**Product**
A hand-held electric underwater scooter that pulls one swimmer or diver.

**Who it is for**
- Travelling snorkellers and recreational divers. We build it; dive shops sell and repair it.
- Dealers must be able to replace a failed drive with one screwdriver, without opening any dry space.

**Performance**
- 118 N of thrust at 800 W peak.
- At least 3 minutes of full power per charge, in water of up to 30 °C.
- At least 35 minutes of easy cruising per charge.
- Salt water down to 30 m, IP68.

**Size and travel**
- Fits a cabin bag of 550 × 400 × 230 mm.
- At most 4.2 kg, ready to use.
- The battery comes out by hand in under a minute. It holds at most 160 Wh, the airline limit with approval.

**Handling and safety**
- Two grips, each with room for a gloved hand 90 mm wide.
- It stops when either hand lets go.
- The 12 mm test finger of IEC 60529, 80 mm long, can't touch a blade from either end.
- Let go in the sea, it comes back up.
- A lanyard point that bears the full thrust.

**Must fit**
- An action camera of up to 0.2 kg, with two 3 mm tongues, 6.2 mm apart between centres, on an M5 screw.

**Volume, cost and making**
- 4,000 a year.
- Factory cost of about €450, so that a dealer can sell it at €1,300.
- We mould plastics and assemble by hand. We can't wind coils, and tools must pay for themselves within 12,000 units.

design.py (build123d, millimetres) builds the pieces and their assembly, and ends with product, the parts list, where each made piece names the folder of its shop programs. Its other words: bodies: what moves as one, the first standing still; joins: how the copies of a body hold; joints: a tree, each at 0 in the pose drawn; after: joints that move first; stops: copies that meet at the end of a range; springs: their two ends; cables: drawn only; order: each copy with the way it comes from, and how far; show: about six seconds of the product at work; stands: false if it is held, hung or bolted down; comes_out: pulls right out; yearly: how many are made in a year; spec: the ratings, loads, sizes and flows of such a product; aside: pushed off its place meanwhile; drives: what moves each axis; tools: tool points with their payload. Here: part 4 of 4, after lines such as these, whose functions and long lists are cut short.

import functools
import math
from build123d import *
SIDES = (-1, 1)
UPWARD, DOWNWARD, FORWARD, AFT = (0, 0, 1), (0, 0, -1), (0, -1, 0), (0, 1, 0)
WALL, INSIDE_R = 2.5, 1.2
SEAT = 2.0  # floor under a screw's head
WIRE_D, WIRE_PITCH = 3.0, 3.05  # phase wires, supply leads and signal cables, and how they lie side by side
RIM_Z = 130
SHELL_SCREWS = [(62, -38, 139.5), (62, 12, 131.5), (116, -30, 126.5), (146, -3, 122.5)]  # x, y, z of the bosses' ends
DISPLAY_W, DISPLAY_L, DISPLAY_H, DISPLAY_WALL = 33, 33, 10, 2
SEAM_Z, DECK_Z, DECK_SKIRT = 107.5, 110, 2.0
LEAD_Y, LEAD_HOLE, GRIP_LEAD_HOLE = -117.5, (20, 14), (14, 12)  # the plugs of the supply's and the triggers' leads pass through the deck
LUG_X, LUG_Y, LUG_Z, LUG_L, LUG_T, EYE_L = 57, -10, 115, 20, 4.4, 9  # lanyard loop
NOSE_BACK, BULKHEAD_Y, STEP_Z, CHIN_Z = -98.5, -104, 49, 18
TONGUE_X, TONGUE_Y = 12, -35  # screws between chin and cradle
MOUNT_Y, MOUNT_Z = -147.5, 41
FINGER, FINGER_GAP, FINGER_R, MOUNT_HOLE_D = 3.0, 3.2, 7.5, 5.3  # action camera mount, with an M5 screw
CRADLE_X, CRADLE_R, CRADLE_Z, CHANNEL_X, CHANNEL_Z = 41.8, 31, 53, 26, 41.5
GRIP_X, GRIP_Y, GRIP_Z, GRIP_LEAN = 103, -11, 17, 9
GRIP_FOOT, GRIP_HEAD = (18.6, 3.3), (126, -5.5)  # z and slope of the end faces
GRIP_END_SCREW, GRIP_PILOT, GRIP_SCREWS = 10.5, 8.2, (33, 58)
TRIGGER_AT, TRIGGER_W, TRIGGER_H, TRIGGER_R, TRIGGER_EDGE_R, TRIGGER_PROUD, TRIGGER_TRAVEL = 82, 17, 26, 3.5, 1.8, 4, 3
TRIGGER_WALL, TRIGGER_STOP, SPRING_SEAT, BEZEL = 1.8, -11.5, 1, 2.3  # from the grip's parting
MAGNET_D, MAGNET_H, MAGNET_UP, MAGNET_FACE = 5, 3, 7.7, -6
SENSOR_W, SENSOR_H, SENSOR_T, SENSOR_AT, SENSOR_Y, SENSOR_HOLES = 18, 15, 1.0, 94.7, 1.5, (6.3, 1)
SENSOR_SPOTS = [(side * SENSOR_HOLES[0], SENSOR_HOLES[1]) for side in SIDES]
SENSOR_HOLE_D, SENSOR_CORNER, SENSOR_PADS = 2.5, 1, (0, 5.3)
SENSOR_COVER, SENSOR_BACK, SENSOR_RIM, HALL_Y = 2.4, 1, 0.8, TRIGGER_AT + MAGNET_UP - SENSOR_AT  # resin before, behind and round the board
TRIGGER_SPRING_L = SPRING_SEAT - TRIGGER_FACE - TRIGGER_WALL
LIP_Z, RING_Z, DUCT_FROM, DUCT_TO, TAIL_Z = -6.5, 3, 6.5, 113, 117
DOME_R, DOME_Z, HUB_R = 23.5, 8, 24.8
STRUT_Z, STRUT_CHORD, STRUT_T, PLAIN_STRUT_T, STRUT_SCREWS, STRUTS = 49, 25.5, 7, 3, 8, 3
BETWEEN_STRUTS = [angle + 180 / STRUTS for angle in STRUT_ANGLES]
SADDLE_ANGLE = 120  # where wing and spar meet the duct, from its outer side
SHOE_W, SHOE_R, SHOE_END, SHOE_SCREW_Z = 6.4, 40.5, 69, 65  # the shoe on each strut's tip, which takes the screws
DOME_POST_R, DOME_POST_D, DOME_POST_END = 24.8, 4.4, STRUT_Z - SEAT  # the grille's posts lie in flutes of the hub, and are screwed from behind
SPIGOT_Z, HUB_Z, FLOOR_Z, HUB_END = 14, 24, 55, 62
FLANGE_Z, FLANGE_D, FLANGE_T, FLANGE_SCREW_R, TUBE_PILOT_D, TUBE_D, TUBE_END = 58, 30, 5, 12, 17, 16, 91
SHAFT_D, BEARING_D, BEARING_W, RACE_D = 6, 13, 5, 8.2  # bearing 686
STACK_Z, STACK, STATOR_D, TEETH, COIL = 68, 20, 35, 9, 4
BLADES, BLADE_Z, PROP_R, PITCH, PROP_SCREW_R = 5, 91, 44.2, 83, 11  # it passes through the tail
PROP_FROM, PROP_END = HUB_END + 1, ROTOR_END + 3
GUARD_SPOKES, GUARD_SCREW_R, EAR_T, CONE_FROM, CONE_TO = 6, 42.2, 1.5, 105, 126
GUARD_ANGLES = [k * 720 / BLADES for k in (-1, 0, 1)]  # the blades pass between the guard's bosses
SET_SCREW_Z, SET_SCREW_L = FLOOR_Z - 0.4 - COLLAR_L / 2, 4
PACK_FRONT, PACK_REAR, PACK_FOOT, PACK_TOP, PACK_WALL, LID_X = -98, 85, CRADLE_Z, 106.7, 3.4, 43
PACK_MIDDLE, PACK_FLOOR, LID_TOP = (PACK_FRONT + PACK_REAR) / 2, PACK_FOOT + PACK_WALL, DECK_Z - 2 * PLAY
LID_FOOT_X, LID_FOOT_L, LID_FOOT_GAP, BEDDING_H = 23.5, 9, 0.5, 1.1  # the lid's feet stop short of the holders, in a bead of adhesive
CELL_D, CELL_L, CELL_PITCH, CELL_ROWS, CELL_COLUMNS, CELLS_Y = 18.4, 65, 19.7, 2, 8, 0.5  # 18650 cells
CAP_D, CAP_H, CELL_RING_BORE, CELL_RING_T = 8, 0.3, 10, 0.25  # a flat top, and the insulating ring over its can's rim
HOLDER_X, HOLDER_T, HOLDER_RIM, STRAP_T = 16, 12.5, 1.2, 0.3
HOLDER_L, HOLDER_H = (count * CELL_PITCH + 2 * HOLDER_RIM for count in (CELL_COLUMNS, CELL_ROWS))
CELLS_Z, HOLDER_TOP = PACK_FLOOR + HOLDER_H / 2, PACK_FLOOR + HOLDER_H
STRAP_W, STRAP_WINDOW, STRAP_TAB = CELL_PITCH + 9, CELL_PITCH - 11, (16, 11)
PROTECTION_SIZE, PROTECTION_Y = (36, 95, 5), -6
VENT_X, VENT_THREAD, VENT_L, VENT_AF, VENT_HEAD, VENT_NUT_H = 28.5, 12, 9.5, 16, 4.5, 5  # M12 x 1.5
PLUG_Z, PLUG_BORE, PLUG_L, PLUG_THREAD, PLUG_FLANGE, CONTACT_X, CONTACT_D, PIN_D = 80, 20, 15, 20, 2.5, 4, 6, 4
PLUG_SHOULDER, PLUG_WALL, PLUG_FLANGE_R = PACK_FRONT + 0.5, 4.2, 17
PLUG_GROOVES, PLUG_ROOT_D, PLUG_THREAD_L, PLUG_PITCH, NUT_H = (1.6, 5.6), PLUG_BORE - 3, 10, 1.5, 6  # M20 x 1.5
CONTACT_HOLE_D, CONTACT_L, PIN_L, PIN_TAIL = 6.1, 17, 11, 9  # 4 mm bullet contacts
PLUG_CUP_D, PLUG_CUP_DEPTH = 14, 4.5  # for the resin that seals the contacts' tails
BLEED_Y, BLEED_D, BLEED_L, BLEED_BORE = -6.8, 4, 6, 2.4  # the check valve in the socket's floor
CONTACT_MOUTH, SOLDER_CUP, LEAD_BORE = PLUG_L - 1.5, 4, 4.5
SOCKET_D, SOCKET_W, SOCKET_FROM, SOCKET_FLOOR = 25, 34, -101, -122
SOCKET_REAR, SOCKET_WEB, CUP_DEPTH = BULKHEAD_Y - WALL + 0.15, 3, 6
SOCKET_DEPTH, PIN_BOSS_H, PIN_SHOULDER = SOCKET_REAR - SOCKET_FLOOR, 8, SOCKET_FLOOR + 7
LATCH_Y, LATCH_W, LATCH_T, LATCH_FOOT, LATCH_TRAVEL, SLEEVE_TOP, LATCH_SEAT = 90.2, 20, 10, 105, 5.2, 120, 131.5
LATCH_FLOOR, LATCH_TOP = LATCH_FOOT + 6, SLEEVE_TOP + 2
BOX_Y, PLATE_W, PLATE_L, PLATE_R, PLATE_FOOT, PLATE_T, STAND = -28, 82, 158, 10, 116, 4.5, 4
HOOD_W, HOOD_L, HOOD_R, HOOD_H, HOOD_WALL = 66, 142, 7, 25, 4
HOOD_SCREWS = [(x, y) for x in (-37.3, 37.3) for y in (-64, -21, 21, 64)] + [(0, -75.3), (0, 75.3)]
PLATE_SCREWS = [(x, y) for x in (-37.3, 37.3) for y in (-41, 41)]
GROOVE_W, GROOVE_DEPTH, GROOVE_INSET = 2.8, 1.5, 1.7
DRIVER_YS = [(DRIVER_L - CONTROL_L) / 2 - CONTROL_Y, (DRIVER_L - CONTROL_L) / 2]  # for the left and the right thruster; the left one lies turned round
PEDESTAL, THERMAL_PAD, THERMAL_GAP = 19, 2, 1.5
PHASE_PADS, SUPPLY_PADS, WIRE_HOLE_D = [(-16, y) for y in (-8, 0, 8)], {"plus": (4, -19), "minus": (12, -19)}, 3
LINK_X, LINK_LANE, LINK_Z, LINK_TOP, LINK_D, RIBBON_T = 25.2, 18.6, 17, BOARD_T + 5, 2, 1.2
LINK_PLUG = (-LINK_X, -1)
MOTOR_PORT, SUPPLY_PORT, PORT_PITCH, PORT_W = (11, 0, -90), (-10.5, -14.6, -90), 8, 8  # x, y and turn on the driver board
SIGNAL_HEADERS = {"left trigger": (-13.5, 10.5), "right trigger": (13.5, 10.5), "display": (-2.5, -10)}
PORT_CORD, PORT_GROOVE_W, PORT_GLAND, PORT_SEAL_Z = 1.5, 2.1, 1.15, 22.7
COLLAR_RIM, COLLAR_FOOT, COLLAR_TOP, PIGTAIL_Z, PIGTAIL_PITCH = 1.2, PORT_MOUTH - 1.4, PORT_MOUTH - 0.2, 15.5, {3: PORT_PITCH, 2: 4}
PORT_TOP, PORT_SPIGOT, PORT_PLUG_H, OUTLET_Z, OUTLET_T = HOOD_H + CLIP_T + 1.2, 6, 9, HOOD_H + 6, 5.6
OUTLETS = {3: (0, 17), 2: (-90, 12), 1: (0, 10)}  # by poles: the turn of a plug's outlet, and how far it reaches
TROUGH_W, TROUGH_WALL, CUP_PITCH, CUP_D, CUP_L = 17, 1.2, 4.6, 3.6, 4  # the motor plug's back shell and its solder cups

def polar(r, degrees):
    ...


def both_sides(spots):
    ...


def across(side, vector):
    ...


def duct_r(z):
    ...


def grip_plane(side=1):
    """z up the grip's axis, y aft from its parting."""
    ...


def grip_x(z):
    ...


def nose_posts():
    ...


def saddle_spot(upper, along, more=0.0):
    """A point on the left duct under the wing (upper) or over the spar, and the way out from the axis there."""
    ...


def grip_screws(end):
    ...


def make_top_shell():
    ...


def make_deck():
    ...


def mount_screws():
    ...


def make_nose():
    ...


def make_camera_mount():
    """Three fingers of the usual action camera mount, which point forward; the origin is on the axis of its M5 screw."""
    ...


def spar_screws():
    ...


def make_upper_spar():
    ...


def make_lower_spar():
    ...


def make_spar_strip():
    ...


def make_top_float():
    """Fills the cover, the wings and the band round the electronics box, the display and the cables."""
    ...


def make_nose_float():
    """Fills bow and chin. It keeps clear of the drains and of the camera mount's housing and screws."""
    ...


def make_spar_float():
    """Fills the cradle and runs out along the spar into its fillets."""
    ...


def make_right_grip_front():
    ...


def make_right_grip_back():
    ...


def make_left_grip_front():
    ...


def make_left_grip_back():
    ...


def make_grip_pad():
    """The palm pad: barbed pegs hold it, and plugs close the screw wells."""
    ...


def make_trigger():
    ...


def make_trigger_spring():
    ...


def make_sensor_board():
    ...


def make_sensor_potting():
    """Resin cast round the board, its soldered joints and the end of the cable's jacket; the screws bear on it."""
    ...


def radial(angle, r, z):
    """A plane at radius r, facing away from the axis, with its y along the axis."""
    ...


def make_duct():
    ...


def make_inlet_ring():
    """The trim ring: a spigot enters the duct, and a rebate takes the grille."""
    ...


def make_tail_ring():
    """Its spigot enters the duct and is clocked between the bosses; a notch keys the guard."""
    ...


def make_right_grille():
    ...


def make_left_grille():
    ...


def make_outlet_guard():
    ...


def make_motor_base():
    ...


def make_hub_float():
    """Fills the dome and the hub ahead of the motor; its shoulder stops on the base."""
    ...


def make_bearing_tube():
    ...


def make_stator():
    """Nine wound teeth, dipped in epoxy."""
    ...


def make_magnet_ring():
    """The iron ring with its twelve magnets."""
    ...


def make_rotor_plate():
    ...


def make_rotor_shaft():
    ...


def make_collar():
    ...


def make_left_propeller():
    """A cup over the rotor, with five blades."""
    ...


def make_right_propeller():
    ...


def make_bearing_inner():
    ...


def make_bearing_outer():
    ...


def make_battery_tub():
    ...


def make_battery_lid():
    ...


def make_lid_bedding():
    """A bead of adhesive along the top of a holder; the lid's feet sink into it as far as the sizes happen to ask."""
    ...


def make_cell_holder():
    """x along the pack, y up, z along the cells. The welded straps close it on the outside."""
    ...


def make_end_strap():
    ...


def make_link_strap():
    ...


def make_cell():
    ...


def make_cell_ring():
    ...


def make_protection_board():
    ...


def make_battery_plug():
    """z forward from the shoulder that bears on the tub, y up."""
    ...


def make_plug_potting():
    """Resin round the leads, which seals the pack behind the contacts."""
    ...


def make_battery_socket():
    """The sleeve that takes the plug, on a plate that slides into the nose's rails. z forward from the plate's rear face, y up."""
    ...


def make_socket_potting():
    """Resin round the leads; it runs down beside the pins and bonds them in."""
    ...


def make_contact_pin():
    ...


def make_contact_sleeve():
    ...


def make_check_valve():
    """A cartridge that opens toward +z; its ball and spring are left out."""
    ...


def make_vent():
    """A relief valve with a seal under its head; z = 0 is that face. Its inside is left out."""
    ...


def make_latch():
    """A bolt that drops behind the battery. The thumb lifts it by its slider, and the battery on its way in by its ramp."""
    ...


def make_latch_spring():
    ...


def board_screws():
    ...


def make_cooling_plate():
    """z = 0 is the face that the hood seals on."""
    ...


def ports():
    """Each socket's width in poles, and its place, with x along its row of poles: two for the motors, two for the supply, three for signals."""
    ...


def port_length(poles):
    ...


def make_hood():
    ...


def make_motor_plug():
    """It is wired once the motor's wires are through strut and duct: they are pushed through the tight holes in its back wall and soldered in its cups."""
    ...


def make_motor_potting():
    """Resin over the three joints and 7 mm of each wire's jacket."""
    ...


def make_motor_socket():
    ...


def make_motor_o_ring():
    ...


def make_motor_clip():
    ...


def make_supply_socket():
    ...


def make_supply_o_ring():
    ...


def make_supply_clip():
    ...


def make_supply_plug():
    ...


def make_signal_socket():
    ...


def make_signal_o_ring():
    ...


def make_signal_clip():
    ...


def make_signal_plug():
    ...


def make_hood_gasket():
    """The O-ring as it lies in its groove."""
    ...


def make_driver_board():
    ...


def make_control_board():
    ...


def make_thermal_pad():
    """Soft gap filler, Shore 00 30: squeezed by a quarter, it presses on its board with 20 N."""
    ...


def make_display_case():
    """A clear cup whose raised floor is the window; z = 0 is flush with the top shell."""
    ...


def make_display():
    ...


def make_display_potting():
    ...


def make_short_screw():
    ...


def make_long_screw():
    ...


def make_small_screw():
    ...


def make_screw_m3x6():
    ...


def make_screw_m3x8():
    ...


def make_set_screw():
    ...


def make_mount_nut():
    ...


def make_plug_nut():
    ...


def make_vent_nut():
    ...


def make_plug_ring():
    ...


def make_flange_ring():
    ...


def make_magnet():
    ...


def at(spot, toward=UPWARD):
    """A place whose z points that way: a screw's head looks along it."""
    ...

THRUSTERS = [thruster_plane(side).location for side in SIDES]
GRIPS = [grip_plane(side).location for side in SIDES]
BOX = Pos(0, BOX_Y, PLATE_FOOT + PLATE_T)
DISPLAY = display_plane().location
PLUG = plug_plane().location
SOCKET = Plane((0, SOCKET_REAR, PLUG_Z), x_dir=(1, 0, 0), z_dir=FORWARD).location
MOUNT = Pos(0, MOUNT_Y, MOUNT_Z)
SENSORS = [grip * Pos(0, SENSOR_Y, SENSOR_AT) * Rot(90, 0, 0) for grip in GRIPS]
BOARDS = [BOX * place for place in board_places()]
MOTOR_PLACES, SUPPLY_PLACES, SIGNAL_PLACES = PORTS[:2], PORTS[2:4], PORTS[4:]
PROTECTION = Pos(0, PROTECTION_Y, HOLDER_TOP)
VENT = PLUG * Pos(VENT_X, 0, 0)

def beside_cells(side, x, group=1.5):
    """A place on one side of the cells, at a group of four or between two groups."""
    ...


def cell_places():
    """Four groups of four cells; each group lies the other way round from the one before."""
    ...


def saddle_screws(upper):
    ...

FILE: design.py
# ---------------------------------------------------------------- Wiring
# Battery rail, 14.8 V (16.8 V full), 54 A peak: cells > 6 mm2 leads > protection board (60 A, fuse, thermistor) > keyed plug and socket > a pair of AWG 12 leads, a plug and a socket with its leads for each driver board.
# The pack is charged through its plug.
# Each driver board, 27 A: 1 milliohm shunt > six MOSFETs > socket's leads > plug > three 2.5 mm2 phase wires > stator. There is no brake or encoder: the driver reads the back voltage.
# Current: each driver holds its shunt to 27 A, so the pack sees 54 A at most, and its winding to 31 A (shunt current over duty). It cuts a stalled propeller within 0.2 s,
# and one that races in air within 1 s; the other runs on, and a new press tries again.
# Heat: each shunt's amplifier > fifth core of its link cable > control board, which adds the two currents and sums their square; a broken core reads as full current, and the sum is saved, so pulling the pack doesn't clear it.
# When that gives the cells (22 milliohm, 720 J/K) 18 K, after 3.4 minutes at 54 A, it holds the drives to the usual 15 A, 220 W. The rest of the charge adds 11.4 K: 59 C from 30 C, with no cooling counted.
# Standby rail, 14.8 V: the right driver's 0.5 A fuse > link cable > control board > step-down converter, 3.3 V 80 mA > microcontroller.
# Switched rails, off in standby: 14.8 V > both link cables > each driver's 12 V gate rail and 3.3 V logic; 3.3 V > OLED; 3.3 V > both Hall sensors, which are strobed in standby (under 0.5 mA in all).
# On and off: three presses of one trigger while the other is held switch it on; holding them does not. It switches off in the same way, or after a minute at rest.
# Stop: the control board sends throttle pulses down the link cables only while both triggers are held. A trigger raises its sensor's output by 0.5 V; a broken cable reads as released.
# All leads outside the box have polyurethane jackets, which the resin bonds to; those inside are fine-stranded, in silicone. Signal cables have three to five cores; each is drawn as one strand


def spot_on(place, x, y, z):
    return (place * Pos(x, y, z)).position


def way_on(place, *way):
    return spot_on(place, *way) - place.position


def cable(d, finish, body, *points):
    return {"d": d, "finish": finish, "through": [[body, list(Vector(spot)), list(Vector(way).normalized())] for spot, way in points]}


def outlet(port, poles, across=0.0, back=0.0):
    """Where a lead leaves its plug, or lies that far back in it."""
    turn, reach = OUTLETS[poles]
    return spot_on(port * Rot(0, 0, turn), across, reach - back, OUTLET_Z), way_on(port * Rot(0, 0, turn), 0, 1, 0)


def abreast(route, step):
    """A route of points and ways, moved to its left by step."""
    return [(Vector(spot) + Vector(UPWARD).cross(Vector(way)).normalized() * step, Vector(way)) for spot, way in route]


def phase_wires(side):
    thruster, angle, port, wires = THRUSTERS[side > 0], -side * SADDLE_ANGLE, MOTOR_PLACES[side > 0], []
    root = [((43, -55, 145), (0.2, 1, -0.45)), ((46, -36, 137.5), (0.25, 1, -0.15)), ((61, -22, 135.8), (1, 0.1, 0))] if side < 0 else [((41, -19.5, 144.4), (0.65, -0.08, -0.8)), ((58, -21, 136), (1, -0.05, -0.1))]
    route = [*root, ((82, -21.5, 134.5), (1, 0.05, -0.08)), ((116, -19, 129.5), (1, 0, -0.15)), ((158, -18.5, 121.5), (1, 0, -0.1))]
    inward = way_on(thruster, *polar(-1, angle), 0)
    for k in (-1, 0, 1):
        step = k * WIRE_PITCH
        wires.append(cable(WIRE_D, "black rubber", "frame", *(outlet(port, 3, -side * k * CUP_PITCH, back) for back in (10.5, 0)),
                           *((across(side, spot), across(side, way)) for spot, way in abreast(route, step)),
                           (spot_on(thruster, *polar(54, angle), STRUT_Z + step), inward),
                           (spot_on(thruster, *polar(HUB_R + 1.5, angle), STRUT_Z + step), inward),
                           (spot_on(thruster, *polar(16.7, angle + 11 * k), FLANGE_Z + 1.5 + step), way_on(thruster, *polar(k / 8, angle + 90), 1)),
                           (spot_on(thruster, *polar(16.2, angle + 12 * k), STACK_Z - 1), way_on(thruster, *polar(-0.2, angle), 1))))
    return wires


def trigger_cable(side):
    sensor = SENSORS[side > 0]
    route = [((40, -1, 143.3), (0.7, -0.35, -0.65)), ((57, -9, 136.2), (1, -0.3, 0)), ((74, GRIP_Y, 137.3), (1, 0, 0)), ((grip_x(GRIP_HEAD[0]), GRIP_Y - 0.7, GRIP_HEAD[0]), -grip_plane().z_dir)]
    return cable(WIRE_D, "grey rubber", "frame", outlet(SIGNAL_PLACES[side > 0], 1), *((across(side, Vector(spot)), across(side, Vector(way))) for spot, way in route),
                 (spot_on(sensor, *SENSOR_PADS, SENSOR_T + WIRE_D / 2), way_on(sensor, 0, -1, 0)))


def supply_leads():
    """Two pairs leave the socket one over the other, turn back over it, and rise through the deck."""
    mouth, turn, leads = SOCKET_FLOOR - SOCKET_WEB - CUP_DEPTH - 1, 10.7, []
    level_z = BOX.position.Z + OUTLET_Z
    routes = [[((2.5, -111, 144), (0.25, 0.65, 0.7)), ((8, -98, 150), (0.45, 0.9, 0.15)), ((22, -78, level_z), (0.65, 0.75, 0)), ((32.1, -52, level_z), AFT), ((32.1, -43.4, level_z), AFT), ((21.3, -32.6, level_z), (-1, 0, 0))],
              [((-2.5, -113.5, 145), (-0.15, 0.65, 0.75)), ((-3, -98, 151), AFT), ((0, -66, level_z), AFT), ((-5.3, -55.8, level_z), (-0.8, 0.6, 0))]]
    for port, route, up in zip(SUPPLY_PLACES, routes, (WIRE_PITCH / 2, -WIRE_PITCH / 2)):
        for side, colour in zip(SIDES, ("red rubber", "black rubber")):
            x, (end, out) = side * WIRE_PITCH / 2, outlet(port, 2, -side * WIRE_PITCH / 2)
            leads.append(cable(WIRE_D, colour, "frame",
                               ((side * CONTACT_X, PIN_SHOULDER - PIN_TAIL, PLUG_Z + up), FORWARD), ((side * CONTACT_X, mouth, PLUG_Z + up), FORWARD),
                               ((side * 3, mouth - turn + up, PLUG_Z + turn), UPWARD), ((x, mouth, PLUG_Z + 2 * turn - up), AFT),
                               ((x, LEAD_Y + 1 + up, DECK_Z + 5), UPWARD), ((x, LEAD_Y + 1 + up, RIM_Z + 2), UPWARD),
                               *abreast(route, -x), (end, -out)))
    return leads


def pigtails():
    """The sockets' own leads. Each bends down to its board, so that the roof can give without pulling on a soldered joint."""
    bend, leads = 3 * WIRE_D + 0.2, []
    for board in BOARDS[:2]:
        on_board = lambda x, y, z, *way: (spot_on(board, x, y, z - STAND), way_on(board, *way))
        down = lambda x, y, turn: [on_board(x - polar(bend, turn)[0], y - polar(bend, turn)[1], PIGTAIL_Z, *polar(1, turn), 0), on_board(x, y, PIGTAIL_Z - bend, *DOWNWARD), on_board(x, y, STAND, *DOWNWARD)]
        leads += [cable(WIRE_D, "black rubber", "frame", on_board(MOTOR_PORT[0] - PORT_W / 2 + 1, y, PIGTAIL_Z, -1, 0, 0), *down(x, y, 180)) for x, y in PHASE_PADS]
        for side, (x, y), turn, colour in zip(SIDES, SUPPLY_PADS.values(), (-13.2, -28), ("red rubber", "black rubber")):
            start = on_board(SUPPLY_PORT[0] + PORT_W / 2 - 1, SUPPLY_PORT[1] + side * PIGTAIL_PITCH[2] / 2, PIGTAIL_Z, 1, 0, 0)
            leads.append(cable(WIRE_D, colour, "frame", start, *down(x, y, turn)))
    for port, header in zip(SIGNAL_PLACES, SIGNAL_HEADERS.values()):
        start, end = spot_on(port, 0, 0, COLLAR_FOOT), spot_on(BOARDS[2], *header, LINK_TOP - 0.5)
        run, drop = Vector(end.X - start.X, end.Y - start.Y).normalized(), (start.Z - end.Z) / 2
        leads.append(cable(RIBBON_T, "grey rubber", "frame", (start, DOWNWARD), (start + (run + Vector(DOWNWARD)) * drop, run), (end - (run + Vector(DOWNWARD)) * drop, run), (end, DOWNWARD)))
    return leads


def signal_cables():
    links, rise = [], LINK_Z - STAND - LINK_TOP
    for side, board in zip((1, -1), BOARDS):
        start, end = spot_on(board, *LINK_PLUG, LINK_TOP), spot_on(BOARDS[2], side * LINK_X, 0, LINK_TOP)
        to_lane = lambda spot, way: [(spot + Vector(*polar(rise, way * (90 + 45 * side)), rise), (-side * way, 1, 0)), (spot + Vector(side * (LINK_LANE - LINK_X), 10 * way, rise), AFT)]
        links.append(cable(LINK_D, "grey rubber", "frame", (start, UPWARD), *to_lane(start, 1), *to_lane(end, -1)[::-1], (end, DOWNWARD)))
    inward = way_on(DISPLAY, 0, 0, 1)
    # a loop in the display's lead lets the top shell be held clear while it is plugged in
    loop = [((24, 53, 138), (0.1, 0.3, -1)), ((23.5, 55.5, 127), (-0.2, 0.1, -1)), ((12, 56.5, 117.5), (-1, 0, 0)), ((0.3, 58.3, 128.5), (-0.1, 0.35, 1))]
    return [*links, cable(WIRE_D, "grey rubber", "frame", outlet(SIGNAL_PLACES[2], 1), *loop, (spot_on(DISPLAY, 0, 0, -DISPLAY_H), inward), (spot_on(DISPLAY, 0, 0, -WALL - 4.2), inward))]


def pack_wires():
    """The leads leave each tab beside the lid's foot."""
    tab = lambda side, group, along: spot_on(beside_cells(side, CELL_L / 2, group), side * along, STRAP_W / 2 + STRAP_TAB[1] - 1.3, 0)
    width, length, _ = PROTECTION_SIZE
    pad_spot = lambda x, y: spot_on(PROTECTION, x, y, 1.6 + 1.6)
    tail = lambda side: [(spot_on(PLUG, side * CONTACT_X, 0, z), FORWARD) for z in (PLUG_CUP_DEPTH - PLUG_THREAD_L, CONTACT_MOUTH - CONTACT_L + SOLDER_CUP)]
    wires = [cable(4, "black rubber", "battery", (tab(-1, 0, 6), (1, 0, 0)), (pad_spot(-13, 4 - length / 2), (1, 0.2, 0))),
             cable(4, "red rubber", "battery", (tab(-1, 3, -6), (1, 0, 0)), (pad_spot(-8, length / 2 - 5), (0.5, -1, 0)))]
    for side, colour in zip(SIDES, ("red rubber", "black rubber")):
        over = ((side * CONTACT_X, CELLS_Y - HOLDER_L / 2 + 11, HOLDER_TOP + 5.6), FORWARD), ((side * CONTACT_X, CELLS_Y - HOLDER_L / 2 - 0.9, PLUG_Z + 11.8), DOWNWARD)
        wires.append(cable(4, colour, "battery", (pad_spot(side * CONTACT_X, 5 - length / 2), FORWARD), *over, *tail(side)))
    for side, group, along in ((1, 0.5, 5), (-1, 1.5, 5), (1, 2.5, -5)):
        start = tab(side, group, along)
        wires.append(cable(1.2, "white plastic", "battery", (start, (-side, 0, 0)), (spot_on(PROTECTION, side * (width / 2 - 3), start.Y - PROTECTION_Y, 1.6 + 0.6), (-side, 0, 0))))
    return wires


if __name__ == "__main__":
    short_screw, long_screw, small_screw, screw_m3x6, screw_m3x8 = make_short_screw(), make_long_screw(), make_small_screw(), make_screw_m3x6(), make_screw_m3x8()
    duct, inlet_ring, tail_ring, outlet_guard, motor_base = make_duct(), make_inlet_ring(), make_tail_ring(), make_outlet_guard(), make_motor_base()
    bearing_tube, stator, magnet_ring, rotor_plate, rotor_shaft = make_bearing_tube(), make_stator(), make_magnet_ring(), make_rotor_plate(), make_rotor_shaft()
    hub_float, collar, set_screw, bearing_inner, bearing_outer = make_hub_float(), make_collar(), make_set_screw(), make_bearing_inner(), make_bearing_outer()
    grip_pad, trigger, trigger_spring, magnet, sensor_board = make_grip_pad(), make_trigger(), make_trigger_spring(), make_magnet(), make_sensor_board()
    cell, cell_holder, end_strap, link_strap, plug_ring = make_cell(), make_cell_holder(), make_end_strap(), make_link_strap(), make_plug_ring()
    cell_ring, lid_bedding, sensor_potting = make_cell_ring(), make_lid_bedding(), make_sensor_potting()
    motor_socket, motor_o_ring, motor_clip, motor_plug = make_motor_socket(), make_motor_o_ring(), make_motor_clip(), make_motor_plug()
    supply_socket, supply_o_ring, supply_clip, supply_plug = make_supply_socket(), make_supply_o_ring(), make_supply_clip(), make_supply_plug()
    signal_socket, signal_o_ring, signal_clip, signal_plug = make_signal_socket(), make_signal_o_ring(), make_signal_clip(), make_signal_plug()
    motor_potting = make_motor_potting()
    contact_pin, contact_sleeve, driver_board, thermal_pad = make_contact_pin(), make_contact_sleeve(), make_driver_board(), make_thermal_pad()
    bearing_places = [thruster * Pos(0, 0, z) for thruster in THRUSTERS for z in (FLOOR_Z, TUBE_END - BEARING_W)]
    assembly = Compound(children=[
        Pos() * make_deck(),  # Deck-1
        Pos() * make_top_shell(),  # Top shell-1
        Pos() * make_nose(),  # Nose-1
        Pos() * make_upper_spar(),  # Upper spar-1
        Pos() * make_lower_spar(),  # Lower spar-1
        Pos() * make_spar_strip(),  # Spar strip-1
        Pos() * make_top_float(),  # Top float-1
        Pos() * make_nose_float(),  # Nose float-1
        Pos() * make_spar_float(),  # Spar float-1
        MOUNT * make_camera_mount(),  # Camera mount-1
        MOUNT * Plane.YZ.offset(1.5 * FINGER + FINGER_GAP).location * make_mount_nut(),  # Mount nut-1
        *[at((x, y, z - SEAT), DOWNWARD) * short_screw for x, y, z in both_sides(SHELL_SCREWS)],  # Shell screw
        *[at((x, y, z - SEAT), DOWNWARD) * short_screw for x, y, z in spar_screws()],  # Spar screw
        *[at((x, y, DECK_Z + WALL)) * short_screw for x, y in nose_posts()],  # Nose screw
        *[at((side * TONGUE_X, TONGUE_Y, CHANNEL_Z - WALL), DOWNWARD) * short_screw for side in SIDES],  # Tongue screw
        *[at((x, y, STEP_Z + WALL)) * short_screw for x, y in mount_screws()],  # Mount screw
        *[at((x, y, GRIP_HEAD[0] + 3)) * short_screw for x, y in grip_screws(GRIP_HEAD)],  # Grip head screw
        *[at((x, y, GRIP_FOOT[0] - 3), DOWNWARD) * short_screw for x, y in grip_screws(GRIP_FOOT)],  # Grip foot screw
        *[place * long_screw for place in saddle_screws(True) + saddle_screws(False)],  # Saddle screw
        Pos() * make_left_grip_front(),  # Left grip front-1
        Pos() * make_left_grip_back(),  # Left grip back-1
        Pos() * make_right_grip_front(),  # Right grip front-1
        Pos() * make_right_grip_back(),  # Right grip back-1
        *[grip * grip_pad for grip in GRIPS],  # Grip pad
        *[grip * Pos(0, 0, TRIGGER_AT) * trigger for grip in GRIPS],  # Trigger
        *[grip * at((0, MAGNET_FACE, TRIGGER_AT + MAGNET_UP), FORWARD) * magnet for grip in GRIPS],  # Trigger magnet
        *[grip * at((0, SPRING_SEAT, TRIGGER_AT), FORWARD) * trigger_spring for grip in GRIPS],  # Trigger spring
        *[place * sensor_board for place in SENSORS],  # Sensor board
        *[place * sensor_potting for place in SENSORS],  # Sensor potting
        *[place * Pos(x, y, SENSOR_T + SENSOR_COVER) * small_screw for place in SENSORS for x, y in SENSOR_SPOTS],  # Sensor screw
        *[grip * at((0, SEAT, up), AFT) * short_screw for grip in GRIPS for up in GRIP_SCREWS],  # Grip screw
        *[thruster * duct for thruster in THRUSTERS],  # Duct
        *[thruster * inlet_ring for thruster in THRUSTERS],  # Inlet ring
        *[thruster * tail_ring for thruster in THRUSTERS],  # Tail ring
        *[thruster * outlet_guard for thruster in THRUSTERS],  # Outlet guard
        THRUSTERS[0] * make_left_grille(),  # Left grille-1
        THRUSTERS[1] * make_right_grille(),  # Right grille-1
        THRUSTERS[0] * make_left_propeller(),  # Left propeller-1
        THRUSTERS[1] * make_right_propeller(),  # Right propeller-1
        *[thruster * Rot(0, 0, -side * SADDLE_ANGLE) * motor_base for side, thruster in zip(SIDES, THRUSTERS)],  # Motor base
        *[thruster * hub_float for thruster in THRUSTERS],  # Hub float
        *[thruster * bearing_tube for thruster in THRUSTERS],  # Bearing tube
        *[thruster * stator for thruster in THRUSTERS],  # Stator
        *[thruster * magnet_ring for thruster in THRUSTERS],  # Magnet ring
        *[thruster * rotor_plate for thruster in THRUSTERS],  # Rotor plate
        *[thruster * rotor_shaft for thruster in THRUSTERS],  # Rotor shaft
        *[thruster * collar for thruster in THRUSTERS],  # Collar
        *[thruster * radial(0, SHAFT_D / 2 + SET_SCREW_L, SET_SCREW_Z).location * set_screw for thruster in THRUSTERS],  # Set screw
        *[place * bearing_inner for place in bearing_places],  # Bearing inner ring
        *[place * bearing_outer for place in bearing_places],  # Bearing outer ring
        *[thruster * at((*polar(FLANGE_SCREW_R, angle), FLOOR_Z), DOWNWARD) * screw_m3x8 for thruster in THRUSTERS for angle in BETWEEN_STRUTS],  # Motor screw
        *[thruster * Pos(side * PROP_SCREW_R, 0, PROP_END) * screw_m3x8 for thruster in THRUSTERS for side in SIDES],  # Propeller screw
        *[thruster * Pos(*polar(DOME_POST_R, angle), STRUT_Z) * small_screw for thruster in THRUSTERS for angle in BETWEEN_STRUTS],  # Dome screw
        *[thruster * radial(-side * SADDLE_ANGLE, duct_r(SHOE_SCREW_Z) + 0.2, SHOE_SCREW_Z).location * short_screw for side, thruster in zip(SIDES, THRUSTERS)],  # Strut screw
        *[thruster * Pos(*polar(GUARD_SCREW_R, angle), DUCT_TO + EAR_T + SEAT) * small_screw for thruster in THRUSTERS for angle in GUARD_ANGLES],  # Guard screw
        Pos() * make_battery_tub(),  # Battery tub-1
        Pos() * make_battery_lid(),  # Battery lid-1
        *[Pos((side - 1) * LID_FOOT_X, 0, 0) * lid_bedding for side in SIDES],  # Lid bedding
        *[place * cell for place in cell_places()],  # Cell
        *[place * Pos(0, 0, CELL_L - CAP_H) * cell_ring for place in cell_places()],  # Cell ring
        *[beside_cells(side, HOLDER_X) * cell_holder for side in SIDES],  # Cell holder
        *[beside_cells(-1, CELL_L / 2, group) * end_strap for group in (0, 3)],  # End strap
        *[beside_cells(side, CELL_L / 2, group) * link_strap for side, group in ((1, 0.5), (-1, 1.5), (1, 2.5))],  # Link strap
        PROTECTION * make_protection_board(),  # Protection board-1
        PLUG * make_battery_plug(),  # Battery plug-1
        PLUG * Pos(0, 0, PLUG_SHOULDER - PACK_FRONT - PLUG_WALL - NUT_H) * make_plug_nut(),  # Plug nut-1
        PLUG * Pos(0, 0, -0.75) * make_flange_ring(),  # Flange O-ring-1
        *[PLUG * Pos(0, 0, PLUG_L - back - GROOVE_W / 2) * plug_ring for back in PLUG_GROOVES],  # Plug O-ring
        *[PLUG * Pos(side * CONTACT_X, 0, CONTACT_MOUTH) * contact_sleeve for side in SIDES],  # Contact sleeve
        PLUG * make_plug_potting(),  # Plug potting-1
        VENT * make_vent(),  # Vent-1
        VENT * Pos(0, 0, PLUG_SHOULDER - PACK_FRONT - PLUG_WALL - VENT_NUT_H) * Rot(0, 0, 30) * make_vent_nut(),  # Vent nut-1
        SOCKET * make_battery_socket(),  # Battery socket-1
        SOCKET * make_socket_potting(),  # Socket potting-1
        SOCKET * Pos(0, BLEED_Y, SOCKET_DEPTH + SOCKET_WEB + CUP_DEPTH - BLEED_L) * make_check_valve(),  # Check valve-1
        *[at((side * CONTACT_X, PIN_SHOULDER, PLUG_Z), FORWARD) * contact_pin for side in SIDES],  # Contact pin
        Pos(0, LATCH_Y, 0) * make_latch(),  # Latch-1

        Pos(0, LATCH_Y, LATCH_FLOOR) * make_latch_spring(),  # Latch spring-1
        BOX * make_cooling_plate(),  # Cooling plate-1
        BOX * make_hood(),  # Hood-1
        BOX * Pos(0, 0, -GROOVE_DEPTH / 2) * make_hood_gasket(),  # Hood O-ring-1
        *[place * motor_socket for place in MOTOR_PLACES],  # Motor socket
        *[place * motor_o_ring for place in MOTOR_PLACES],  # Motor O-ring
        *[place * motor_clip for place in MOTOR_PLACES],  # Motor clip
        *[place * motor_plug for place in MOTOR_PLACES],  # Motor plug
        *[place * motor_potting for place in MOTOR_PLACES],  # Motor potting
        *[place * supply_socket for place in SUPPLY_PLACES],  # Supply socket
        *[place * supply_o_ring for place in SUPPLY_PLACES],  # Supply O-ring
        *[place * supply_clip for place in SUPPLY_PLACES],  # Supply clip
        *[place * supply_plug for place in SUPPLY_PLACES],  # Supply plug
        *[place * signal_socket for place in SIGNAL_PLACES],  # Signal socket
        *[place * signal_o_ring for place in SIGNAL_PLACES],  # Signal O-ring
        *[place * signal_clip for place in SIGNAL_PLACES],  # Signal clip
        *[place * signal_plug for place in SIGNAL_PLACES],  # Signal plug
        *[BOX * Pos(0, y, STAND - THERMAL_GAP) * thermal_pad for y in DRIVER_YS],  # Thermal pad
        *[place * driver_board for place in BOARDS[:2]],  # Driver board
        BOARDS[2] * make_control_board(),  # Control board-1
        *[BOX * at((x, y, STAND), DOWNWARD) * short_screw for x, y in board_screws()],  # Board screw
        *[BOX * Pos(x, y, HOOD_WALL) * screw_m3x8 for x, y in HOOD_SCREWS],  # Hood screw
        *[BOX * at((x, y, -PLATE_T - SEAT), DOWNWARD) * screw_m3x6 for x, y in PLATE_SCREWS],  # Plate screw
        DISPLAY * make_display_case(),  # Display case-1
        DISPLAY * make_display(),  # Display-1
        DISPLAY * make_display_potting(),  # Display potting-1
    ])


# ---------------------------------------------------------------- The product

def copies(name, *numbers):
    """Names of copies: the first n, or from one number to another."""
    first, last = (1, *numbers)[-2:]
    return [f"{name}-{k}" for k in range(first, last + 1)]


def share(name, count, k):
    """The copies on the left (k = 1) or the right (2), where each side has so many."""
    return copies(name, count * (k - 1) + 1, count * k)


def made(name, material, finish, **more):
    return {name: {"folder": name.lower().replace(" ", "_"), "material": material, "finish": finish, **more}}


def bought(what, *names, **more):
    return {name: {"bought": what, **more} for name in names}


def put(names, way=None, travel=None, **more):
    step = {"put": [names] if isinstance(names, str) else names, **more}
    return {**step, "from": list(Vector(way)), "travel": travel} if way else step


def thread(male, d, pitch, start, end):
    return {"male": male, "d": d, "pitch": pitch, "from": list(start), "to": list(end)}


HANDS = ((1, -1, "Left"), (2, 1, "Right"))
YELLOW, DARK, BLACK = "#f2c200 plastic", "#2c2d30 plastic", "#151516 plastic"
STAINLESS = {"material": "stainless steel 316", "finish": "blackened steel"}
MOTOR = "frameless outrunner motor 3520, 270 KV, 14.8 V 27 A 400 W, epoxy-coated for salt water"
PORT_KINDS = [("Motor", "3 poles, 35 A", 8, 15.5), ("Supply", "2 poles, 35 A", 5.5, 10.5), ("Signal", "4 poles, 2 A", 2, 5.5)]  # with the grams of socket or plug, and the O-ring's bore
PORT_COPIES = [(kind, k) for kind, count in (("Motor", 2), ("Supply", 2), ("Signal", 3)) for k in range(1, count + 1)]
POTTINGS = {"Display": 3.2, "Socket": 1.7, "Plug": 1, "Sensor": 1.3, "Motor": 0.8}  # grams


def thruster_steps(k, side, hand):
    thruster = THRUSTERS[k - 1]
    aft, ahead = way_on(thruster, 0, 0, 1), way_on(thruster, 0, 0, -1)
    out = lambda angle: way_on(thruster, *polar(1, angle), 0)
    bearing = lambda n: [f"Bearing outer ring-{n}", f"Bearing inner ring-{n}"]
    return [
        {"group": f"{hand} rotor", "steps": [put(f"Rotor plate-{k}"), put(f"Rotor shaft-{k}", ahead, 12), put(f"Magnet ring-{k}", ahead, 55)]},
        {"group": f"{hand} motor", "steps": [
            put(f"Bearing tube-{k}"), put(bearing(2 * k - 1), ahead, 10), put(bearing(2 * k), aft, 10), put(f"Stator-{k}", aft, 30),
            put(f"@{hand} rotor", aft, 50), put(f"Collar-{k}", ahead, 12), put(f"Set screw-{k}", out(0), 20)]},
        # The bare base goes into the duct first. Through its open hub the motor's wires are led out, bare-ended, by the hollow strut and the duct's hole.
        {"group": f"{hand} thruster", "steps": [
            put(f"Duct-{k}"), put(f"Motor base-{k}", ahead, 70), put(f"Strut screw-{k}", out(-side * SADDLE_ANGLE), 15),
            put(f"@{hand} motor", aft, 70), put(share("Motor screw", 3, k), ahead, 60),
            put(f"Hub float-{k}", ahead, 40), put(f"Inlet ring-{k}", ahead, 8), put(f"{hand} grille-1", ahead, 40), put(share("Dome screw", 3, k), aft, 70),
            put(f"{hand} propeller-1", aft, 55), put(share("Propeller screw", 2, k), aft, 20),
            put(f"Tail ring-{k}", aft, 10), put(f"Outlet guard-{k}", aft, 20), put(share("Guard screw", len(GUARD_ANGLES), k), aft, 15)]},
        # Then they are soldered into their plug, and its back shell is filled with resin. The thruster with its plug is the spare part.
        {"group": f"{hand} motor lead", "steps": [put(f"Motor plug-{k}"), put(f"Motor potting-{k}", in_place="poured")]},
    ]


def grip_steps(k, hand):
    return [
        {"group": f"{hand} trigger", "steps": [put(f"Trigger-{k}"), put(f"Trigger magnet-{k}", AFT, 10)]},
        {"group": f"{hand} sensor", "steps": [put(f"Sensor board-{k}"), put(f"Sensor potting-{k}", in_place="poured")]},
        {"group": f"{hand} palm", "steps": [put(f"{hand} grip back-1"), put(f"@{hand} sensor", FORWARD, 10), put(share("Sensor screw", 2, k), FORWARD, 15)]},
        {"group": f"{hand} grip", "steps": [
            put(f"{hand} grip front-1"), put(f"@{hand} trigger", AFT, 25), put(f"Trigger spring-{k}", AFT, 25), put(f"@{hand} palm", AFT, 20),
            put(share("Grip screw", 2, k), AFT, 28), put(f"Grip pad-{k}", AFT, 15)]},
    ]


def saddle_steps(upper):
    out = saddle_spot(upper, 0)[1]
    return [put(share("Saddle screw", 2, k + 2 * (not upper)), across(-side, out), 25) for k, side, _ in HANDS]


def cell_joins():
    straps = {"End strap-1": (0,), "End strap-2": (3,), "Link strap-1": (0, 1), "Link strap-2": (1, 2), "Link strap-3": (2, 3)}
    # the straps are laser-welded to the cans, silicone beds the cells in their holders, and the rings are self-adhesive
    welds = [[name, cell, "weld"] for name, groups in straps.items() for group in groups for cell in share("Cell", 4, group + 1)]
    return welds + [[cell, holder, "glue"] for cell in copies("Cell", 16) for holder in copies("Cell holder", 2)] + [[ring, cell, "glue"] for ring, cell in zip(copies("Cell ring", 16), copies("Cell", 16))]


product = {
    "name": "Twin-thruster underwater scooter",
    "yearly": 4000,
    "pieces": {
        **made("Deck", "PP-GF30", DARK), **made("Top shell", "ASA", YELLOW), **made("Nose", "PP-GF30", DARK),
        **made("Upper spar", "PP-GF30", DARK), **made("Lower spar", "PP-GF30", DARK), **made("Spar strip", "ASA", YELLOW),
        **made("Top float", "foam", "white foam"), **made("Nose float", "foam", "white foam"), **made("Spar float", "foam", "white foam"), **made("Hub float", "foam", "white foam"),
        **made("Camera mount", "PA6-GF30", BLACK),
        **made("Left grip front", "PP-GF30", DARK), **made("Left grip back", "PP-GF30", DARK),
        **made("Right grip front", "PP-GF30", DARK), **made("Right grip back", "PP-GF30", DARK),
        **made("Grip pad", "TPE", YELLOW), **made("Trigger", "acetal (POM)", YELLOW, set=True),
        **made("Trigger spring", "stainless steel 316", "stainless steel"), **made("Latch spring", "stainless steel 316", "stainless steel"),
        **made("Sensor board", "FR4", "green"), **made("Driver board", "FR4", "green"), **made("Control board", "FR4", "green"),
        **made("Duct", "PP-GF30", DARK), **made("Inlet ring", "ASA", YELLOW), **made("Tail ring", "ASA", YELLOW),
        **made("Outlet guard", "PA6-GF30", BLACK), **made("Motor base", "PA6-GF30", BLACK),
        **made("Left grille", "PA6-GF30", BLACK), **made("Right grille", "PA6-GF30", BLACK),
        **made("Left propeller", "PA6-GF30", BLACK), **made("Right propeller", "PA6-GF30", BLACK),
        **made("Bearing tube", "aluminium 6061-T6", "black anodised aluminium"), **made("Rotor plate", "aluminium 6061-T6", "black anodised aluminium"),
        **made("Rotor shaft", "stainless steel 316", "stainless steel"), **made("Collar", "stainless steel 316", "stainless steel"),
        **made("Battery tub", "PC-ABS V0", DARK), **made("Battery lid", "PC-ABS V0", DARK), **made("Cell holder", "PC-ABS V0", BLACK),
        **made("End strap", "copper", "nickel"), **made("Link strap", "copper", "nickel"),  # stamped from strip that comes plated
        **made("Battery plug", "PBT-GF30 V0", BLACK, threads=[thread(True, PLUG_THREAD, PLUG_PITCH, (0, 0, -2), (0, 0, -PLUG_THREAD_L))]),
        **made("Battery socket", "PBT-GF30 V0", BLACK),
        **made("Latch", "acetal (POM)", YELLOW),
        **made("Cooling plate", "aluminium 6061-T6", "grey anodised aluminium"), **made("Hood", "PC", "#55585c plastic"),
        **made("Thermal pad", "silicone", "blue rubber"), **made("Display case", "PC", "clear"),
        **bought("TAPPING 2.9x9.5", "Shell screw", "Spar screw", "Nose screw", "Tongue screw", "Mount screw", "Grip head screw", "Grip foot screw", "Grip screw", "Strut screw", "Board screw", **STAINLESS),
        **bought("TAPPING 2.9x13", "Saddle screw", **STAINLESS), **bought("TAPPING 2.2x9.5", "Sensor screw", "Dome screw", "Guard screw", **STAINLESS),
        # the screws of motor, propeller and collar carry a nylon locking patch, and all that go into aluminium are set in sealant
        **bought("ISO7045 M3x8", "Motor screw", "Propeller screw", "Hood screw", **STAINLESS), **bought("ISO7045 M3x6", "Plate screw", **STAINLESS),
        **bought("ISO4026 M3x4", "Set screw", **STAINLESS), **bought("ISO4032 M5", "Mount nut", material="stainless steel 316", finish="stainless steel"),
        **bought("BEARING 686", "Bearing inner ring", "Bearing outer ring", material="zirconia ceramic", finish="white"),
        **bought(MOTOR, "Stator", material="laminated steel and copper in epoxy", finish="copper", grams=112),
        **bought(MOTOR, "Magnet ring", material="coated steel ring with neodymium magnets", finish="nickel", grams=76),
        **bought("samarium-cobalt magnet 5 x 3, which bears sea water", "Trigger magnet", material="samarium-cobalt", finish="grey", grams=0.5),
        **bought("lithium-ion cell 18650, 3.7 V 2.5 Ah 20 A, in a steel can", "Cell", material="steel DC01", finish="#3f9f6a plastic", grams=45),
        **bought("self-adhesive insulating ring for 18650 cells, 18 x 10 x 0.25", "Cell ring", material="fish paper", finish="#2f6b4f plastic", grams=0.05),
        **bought("battery relief valve M12x1.5 with seal, opens outward at 0.5 bar, tight to 10 bar from outside", "Vent", material="PA6", finish=BLACK, grams=3,
                 threads=[thread(True, VENT_THREAD, PLUG_PITCH, (0, 0, 0), (0, 0, -VENT_L))]),
        **bought("cable gland lock nut M12x1.5, 16 across flats, 5 high", "Vent nut", material="PA6", finish="grey plastic", grams=0.7, threads=[thread(False, VENT_THREAD, PLUG_PITCH, (0, 0, 0), (0, 0, VENT_NUT_H))]),
        **bought("cartridge check valve 4 x 6, opens at 0.1 bar, tight to 10 bar backward", "Check valve", material="stainless steel 316", finish="stainless steel", grams=0.4),
        **bought("4S lithium-ion protection board 14.8 V 60 A, with 80 A fuse, balancing and thermistor", "Protection board", material="FR4", finish="green", grams=35),
        **bought("cable gland lock nut M20x1.5, 26 across flats, 6 high", "Plug nut", material="PA6", finish="grey plastic", grams=2, threads=[thread(False, PLUG_THREAD, PLUG_PITCH, (0, 0, 0), (0, 0, NUT_H))]),
        **bought("ORING 20x2", "Flange O-ring", material="silicone"), **bought("ORING 17x2", "Plug O-ring", material="silicone"),
        **bought("O-ring 122 x 2", "Hood O-ring", material="silicone", finish="red rubber", grams=1.4),
        **bought("4 mm bullet contact, male, 60 A", "Contact pin", material="brass", finish="gold", grams=3),
        **bought("4 mm bullet contact, female, with contact spring, 60 A", "Contact sleeve", material="brass", finish="gold", grams=3),
        **bought("OLED display module 0.96 inch, 128 x 64, 3.3 V", "Display", material="glass", finish="black glass", grams=3),
        **{name: entry for kind, what, grams, bore in PORT_KINDS for name, entry in (
            bought(f"rear-mounted panel socket with flexible leads, {what}, keyed, IP68 to 5 bar", f"{kind} socket", material="brass contacts in PBT", finish=BLACK, grams=grams)
            | bought(f"O-ring {bore} x {PORT_CORD}", f"{kind} O-ring", material="silicone", finish="red rubber", grams=0.1)
            | bought(f"retaining clip for the panel socket of {what}", f"{kind} clip", material="acetal (POM)", finish="white plastic", grams=0.2, flexible=True)
            | bought(f"angled plug {'with solder cups and a back shell for potting' if kind == 'Motor' else 'moulded on its lead'}, {what}, keyed, IP68 to 5 bar when mated",
                     f"{kind} plug", material="brass contacts in TPU", finish="black rubber", grams=grams)).items()},
        **{name: entry for piece, grams in POTTINGS.items() for name, entry in bought("epoxy potting resin", f"{piece} potting", material="epoxy", finish=BLACK, grams=grams).items()},
        **bought("toughened epoxy resin, as an adhesive", "Lid bedding", material="epoxy", finish="grey plastic", grams=1.8),
    },
    "bodies": {
        "frame": ["Deck-1"],
        **{f"{hand.lower()} rotor": [f"{hand} propeller-1", *(f"{name}-{k}" for name in ("Magnet ring", "Rotor plate", "Rotor shaft", "Collar", "Set screw")), *share("Bearing inner ring", 2, k), *share("Propeller screw", 2, k)] for k, _, hand in HANDS},
        **{f"{hand.lower()} button": [f"Trigger-{k}", f"Trigger magnet-{k}"] for k, _, hand in HANDS},
        "bolt": ["Latch-1"],
        "battery": ["Battery tub-1", "Battery lid-1", "Protection board-1", "Battery plug-1", "Plug nut-1", "Plug potting-1", "Flange O-ring-1", "Vent-1", "Vent nut-1",
                    *copies("Cell", 16), *copies("Cell ring", 16), *copies("Link strap", 3), *(copy for name in ("Cell holder", "Lid bedding", "End strap", "Plug O-ring", "Contact sleeve") for copy in copies(name, 2))],
    },
    "joins": [
        *[join for k, _, hand in HANDS for join in (
            [f"Stator-{k}", f"Bearing tube-{k}", "glue"], [f"Magnet ring-{k}", f"Rotor plate-{k}", "glue"], [f"Rotor shaft-{k}", f"Rotor plate-{k}", "press"],  # with retaining compound
            *([ring, f"Bearing tube-{k}", "press"] for ring in share("Bearing outer ring", 2, k)),
            [f"Trigger-{k}", f"Trigger magnet-{k}", "stake"], [f"Grip pad-{k}", f"{hand} grip back-1", "snap"],
            [f"Contact pin-{k}", "Battery socket-1", "glue"], [f"Contact sleeve-{k}", "Battery plug-1", "glue"],
            [f"Lid bedding-{k}", f"Cell holder-{k}", "glue"], [f"Lid bedding-{k}", "Battery lid-1", "glue"], [f"Cell holder-{k}", "Battery tub-1", "glue"],  # the adhesive also fills the gaps at the props and ends
            [f"Sensor potting-{k}", f"Sensor board-{k}", "glue"], [f"Motor potting-{k}", f"Motor plug-{k}", "glue"],
            [f"Thermal pad-{k}", "Cooling plate-1", "glue"], ["Protection board-1", f"Cell holder-{k}", "glue"])],
        *cell_joins(), ["Mount nut-1", "Camera mount-1", "press"], ["Top shell-1", "Deck-1", "snap"],
        ["Battery lid-1", "Battery tub-1", "glue"], ["Plug potting-1", "Battery plug-1", "glue"], ["Check valve-1", "Battery socket-1", "glue"],
        *[join for kind, k in PORT_COPIES for join in ([f"{kind} clip-{k}", f"{kind} socket-{k}", "snap"], [f"{kind} plug-{k}", f"{kind} socket-{k}", "press"])],
        ["Display case-1", "Top shell-1", "glue"], ["Display-1", "Display case-1", "glue"], ["Display potting-1", "Display case-1", "glue"], ["Socket potting-1", "Battery socket-1", "glue"],
    ],
    "joints": [
        *[{"name": f"{hand.lower()} propeller", "type": "hinge", "on": "frame", "moves": f"{hand.lower()} rotor", "at": list(spot_on(THRUSTERS[k - 1], 0, 0, BLADE_Z)), "axis": list(way_on(THRUSTERS[k - 1], 0, 0, side))} for k, side, hand in HANDS],
        *[{"name": f"{hand.lower()} trigger", "type": "slide", "on": "frame", "moves": f"{hand.lower()} button", "at": list(spot_on(GRIPS[k - 1], 0, TRIGGER_STOP, TRIGGER_AT)), "axis": list(AFT), "range": [0, TRIGGER_TRAVEL]} for k, _, hand in HANDS],
        {"name": "latch", "type": "slide", "on": "frame", "moves": "bolt", "at": [0, LATCH_Y, DECK_Z], "axis": list(UPWARD), "range": [0, LATCH_TRAVEL]},
        {"name": "battery swap", "type": "slide", "on": "frame", "moves": "battery", "at": [0, PACK_MIDDLE, PLUG_Z], "axis": list(AFT), "range": [0, 230], "comes_out": True, "after": {"latch": LATCH_TRAVEL}},
    ],
    "stops": [
        *[{"joint": f"{hand.lower()} trigger", "at": travel, "between": [f"Trigger-{k}", f"{hand} grip {half}-1"]} for k, _, hand in HANDS for travel, half in ((0, "front"), (TRIGGER_TRAVEL, "back"))],
        {"joint": "latch", "at": 0, "between": ["Latch-1", "Deck-1"]}, {"joint": "latch", "at": LATCH_TRAVEL, "between": ["Latch-1", "Top shell-1"]},
    ],
    "springs": [
        *[{"copy": f"Trigger spring-{k}", "from": ["frame", list(spot_on(GRIPS[k - 1], 0, SPRING_SEAT, TRIGGER_AT))], "to": [f"{hand.lower()} button", list(spot_on(GRIPS[k - 1], 0, SPRING_SEAT - TRIGGER_SPRING_L, TRIGGER_AT))]} for k, _, hand in HANDS],
        {"copy": "Latch spring-1", "from": ["frame", [0, LATCH_Y, LATCH_SEAT]], "to": ["bolt", [0, LATCH_Y, LATCH_FLOOR]]},
    ],
    # 270 rpm/V gives 0.035 N m/A. At 14.8 V each propeller settles at 3,240 rpm, 0.92 N m and 27 A, and gives about 54 N of static thrust. The driver's limit of 31 A in the winding sets the peak.
    "drives": [{"joint": f"{hand.lower()} propeller", "by": [f"Stator-{k}", f"Magnet ring-{k}"], "rated": 0.92, "peak": 1.1, "speed": 3240 * 6, "brake": False} for k, _, hand in HANDS],
    "tools": [{"on": "Camera mount-1", "at": [0, MOUNT_Y, MOUNT_Z], "payload_kg": 0.2}],
    # It displaces 3.58 litres and weighs 3.55 kg with its cables (filled PP at 1.13 g/cm3), which leaves 0.12 kg of lift in the sea; at the 3.7 kg of the spec it lacks 0.03 kg. When it does float, it hangs nose up; the rider holds it level and steers it.
    "cables": [*phase_wires(-1), *phase_wires(1), trigger_cable(-1), trigger_cable(1), *supply_leads(), *pigtails(), *signal_cables(), *pack_wires()],
    "order": [
        *[step for k, side, hand in HANDS for step in thruster_steps(k, side, hand) + grip_steps(k, hand)],
        {"group": "cells", "steps": [
            put("Cell holder-1"), put(copies("Cell", 16), (1, 0, 0), 40), put("Cell holder-2", (1, 0, 0), 40),
            *[put(share("Cell ring", 4, group), ((-1) ** (group + 1), 0, 0), 10) for group in (1, 2, 3, 4)],
            put([*copies("End strap", 2), "Link strap-2"], (-1, 0, 0), 10), put(["Link strap-1", "Link strap-3"], (1, 0, 0), 10), put("Protection board-1", UPWARD, 10)]},
        {"group": "plug", "steps": [put("Battery plug-1"), put(copies("Contact sleeve", 2), FORWARD, 24), put("Plug potting-1", in_place="poured"), put(copies("Plug O-ring", 2), FORWARD, 15), put("Flange O-ring-1", AFT, 15)]},
        {"group": "battery", "steps": [
            put("Battery tub-1"), put("@plug", FORWARD, 15), put("Plug nut-1", AFT, 10), put("Vent-1", FORWARD, 15), put("Vent nut-1", AFT, 10),
            put("@cells", UPWARD, 55), put(copies("Lid bedding", 2), in_place="poured"), put("Battery lid-1", UPWARD, 12)]},
        *[{"group": f"{kind} port {k}", "steps": [put(f"{kind} socket-{k}"), put(f"{kind} O-ring-{k}", UPWARD, 15)]} for kind, k in PORT_COPIES],
        {"group": "lid", "steps": [put("Cooling plate-1"), put(copies("Thermal pad", 2) + ["Hood O-ring-1"], UPWARD, 10)]},
        # The sockets' leads are soldered or plugged to the boards, and the link cables plugged in, on the bench. Each socket is drawn into its bore by its spigot, and its board follows.
        # The plate carries nothing but its pads, so it comes off again with its ten screws; shut, the box is tested for leaks as a unit.
        {"group": "box", "steps": [
            put("Hood-1"), put([f"@{kind} port {k}" for kind, k in PORT_COPIES], DOWNWARD, 35),
            *[put(f"{kind} clip-{k}", path=[list(way_on(BOX * place, 2 - port_length(poles), 0, 0)), [0, 0, 12]]) for (kind, k), (poles, place) in zip(PORT_COPIES, ports())],
            put([*copies("Driver board", 2), "Control board-1"], DOWNWARD, 12), put(copies("Board screw", 12), DOWNWARD, 18),
            put("@lid", DOWNWARD, 10), put(copies("Hood screw", len(HOOD_SCREWS)), UPWARD, 35)]},
        {"group": "display", "steps": [put("Display case-1"), put("Display-1", way_on(DISPLAY, 0, 0, -1), 10), put("Display potting-1", in_place="poured")]},
        {"group": "top", "steps": [put("Top shell-1"), put("@display", way_on(DISPLAY, 0, 0, -1), 70)]},
        {"group": "socket", "steps": [put("Battery socket-1"), put(copies("Contact pin", 2), FORWARD, 25), put("Check valve-1", FORWARD, 10), put("Socket potting-1", in_place="poured")]},
        {"group": "mount", "steps": [put("Camera mount-1"), put("Mount nut-1", (1, 0, 0), 10)]},
        {"group": "nose", "steps": [put("Nose-1"), put("@mount", DOWNWARD, 25), put(copies("Mount screw", 2), UPWARD, 65), put("Nose float-1", UPWARD, 95), put("@socket", UPWARD, 50)]},
        put("Deck-1"),
        # the plugs of grips and nose go up through the deck's holes ahead of them, and the thrusters' wires are laid into its notches
        put(["@Left grip"], DOWNWARD, 30), put(["@Right grip"], DOWNWARD, 30), put(copies("Grip head screw", 4), UPWARD, 15),
        *[put(f"@{hand} thruster", (side, 0, -2), 40) for _, side, hand in HANDS], *saddle_steps(True),
        put("@box", UPWARD, 25), put(copies("Plate screw", 4), DOWNWARD, 15), put("@nose", DOWNWARD, 60), put(copies("Nose screw", 2), UPWARD, 25),
        put([f"@{hand} motor lead" for _, _, hand in HANDS] + copies("Supply plug", 2) + copies("Signal plug", 2), UPWARD, 15),
        put("Latch-1", UPWARD, 35), put("Latch spring-1", UPWARD, 25), put("Top float-1", UPWARD, 50), put("Signal plug-3", UPWARD, 25),
        put("@top", UPWARD, 60), put(copies("Shell screw", 2 * len(SHELL_SCREWS)), DOWNWARD, 40),
        put("Upper spar-1", DOWNWARD, 50), *saddle_steps(False), put(copies("Grip foot screw", 4) + copies("Tongue screw", 2), DOWNWARD, 45),
        put("Spar float-1", DOWNWARD, 50), put("Spar strip-1", DOWNWARD, 20), put("Lower spar-1", DOWNWARD, 20), put(copies("Spar screw", 8), DOWNWARD, 20),
        {"put": ["@battery"], "from": list(AFT), "travel": 230, "aside": {"Latch-1": [0, 0, LATCH_TRAVEL]}},
    ],
    "show": [
        {"move": {"left trigger": TRIGGER_TRAVEL, "right trigger": TRIGGER_TRAVEL}, "seconds": 0.4},
        {"move": {"left propeller": 1440, "right propeller": 1440}, "seconds": 2.8, "steady": True},
        {"move": {"left trigger": 0, "right trigger": 0}, "seconds": 0.4},
        {"move": {"latch": LATCH_TRAVEL}, "seconds": 0.3},
        {"move": {"battery swap": 140}, "seconds": 1},
        {"move": {"battery swap": 0}, "seconds": 1},
        {"move": {"latch": 0}, "seconds": 0.3},
    ],
    "stands": False,  # it is held in use
    "spec": {"size": [510, 275, 170], "grams": 3700, "volts": 14.8, "watts": 800, "ip": 68,
             "loads": [{"on": f"Duct-{k}", "newtons": 59, "way": list(way_on(THRUSTERS[k - 1], 0, 0, -1)), "at": list(spot_on(THRUSTERS[k - 1], 0, 0, STRUT_Z))} for k, _, _ in HANDS]
             + [{"on": "Deck-1", "newtons": 118, "way": list(AFT), "at": [LUG_X, LUG_Y, LUG_Z + 2]}]},  # the whole thrust on the lanyard
}
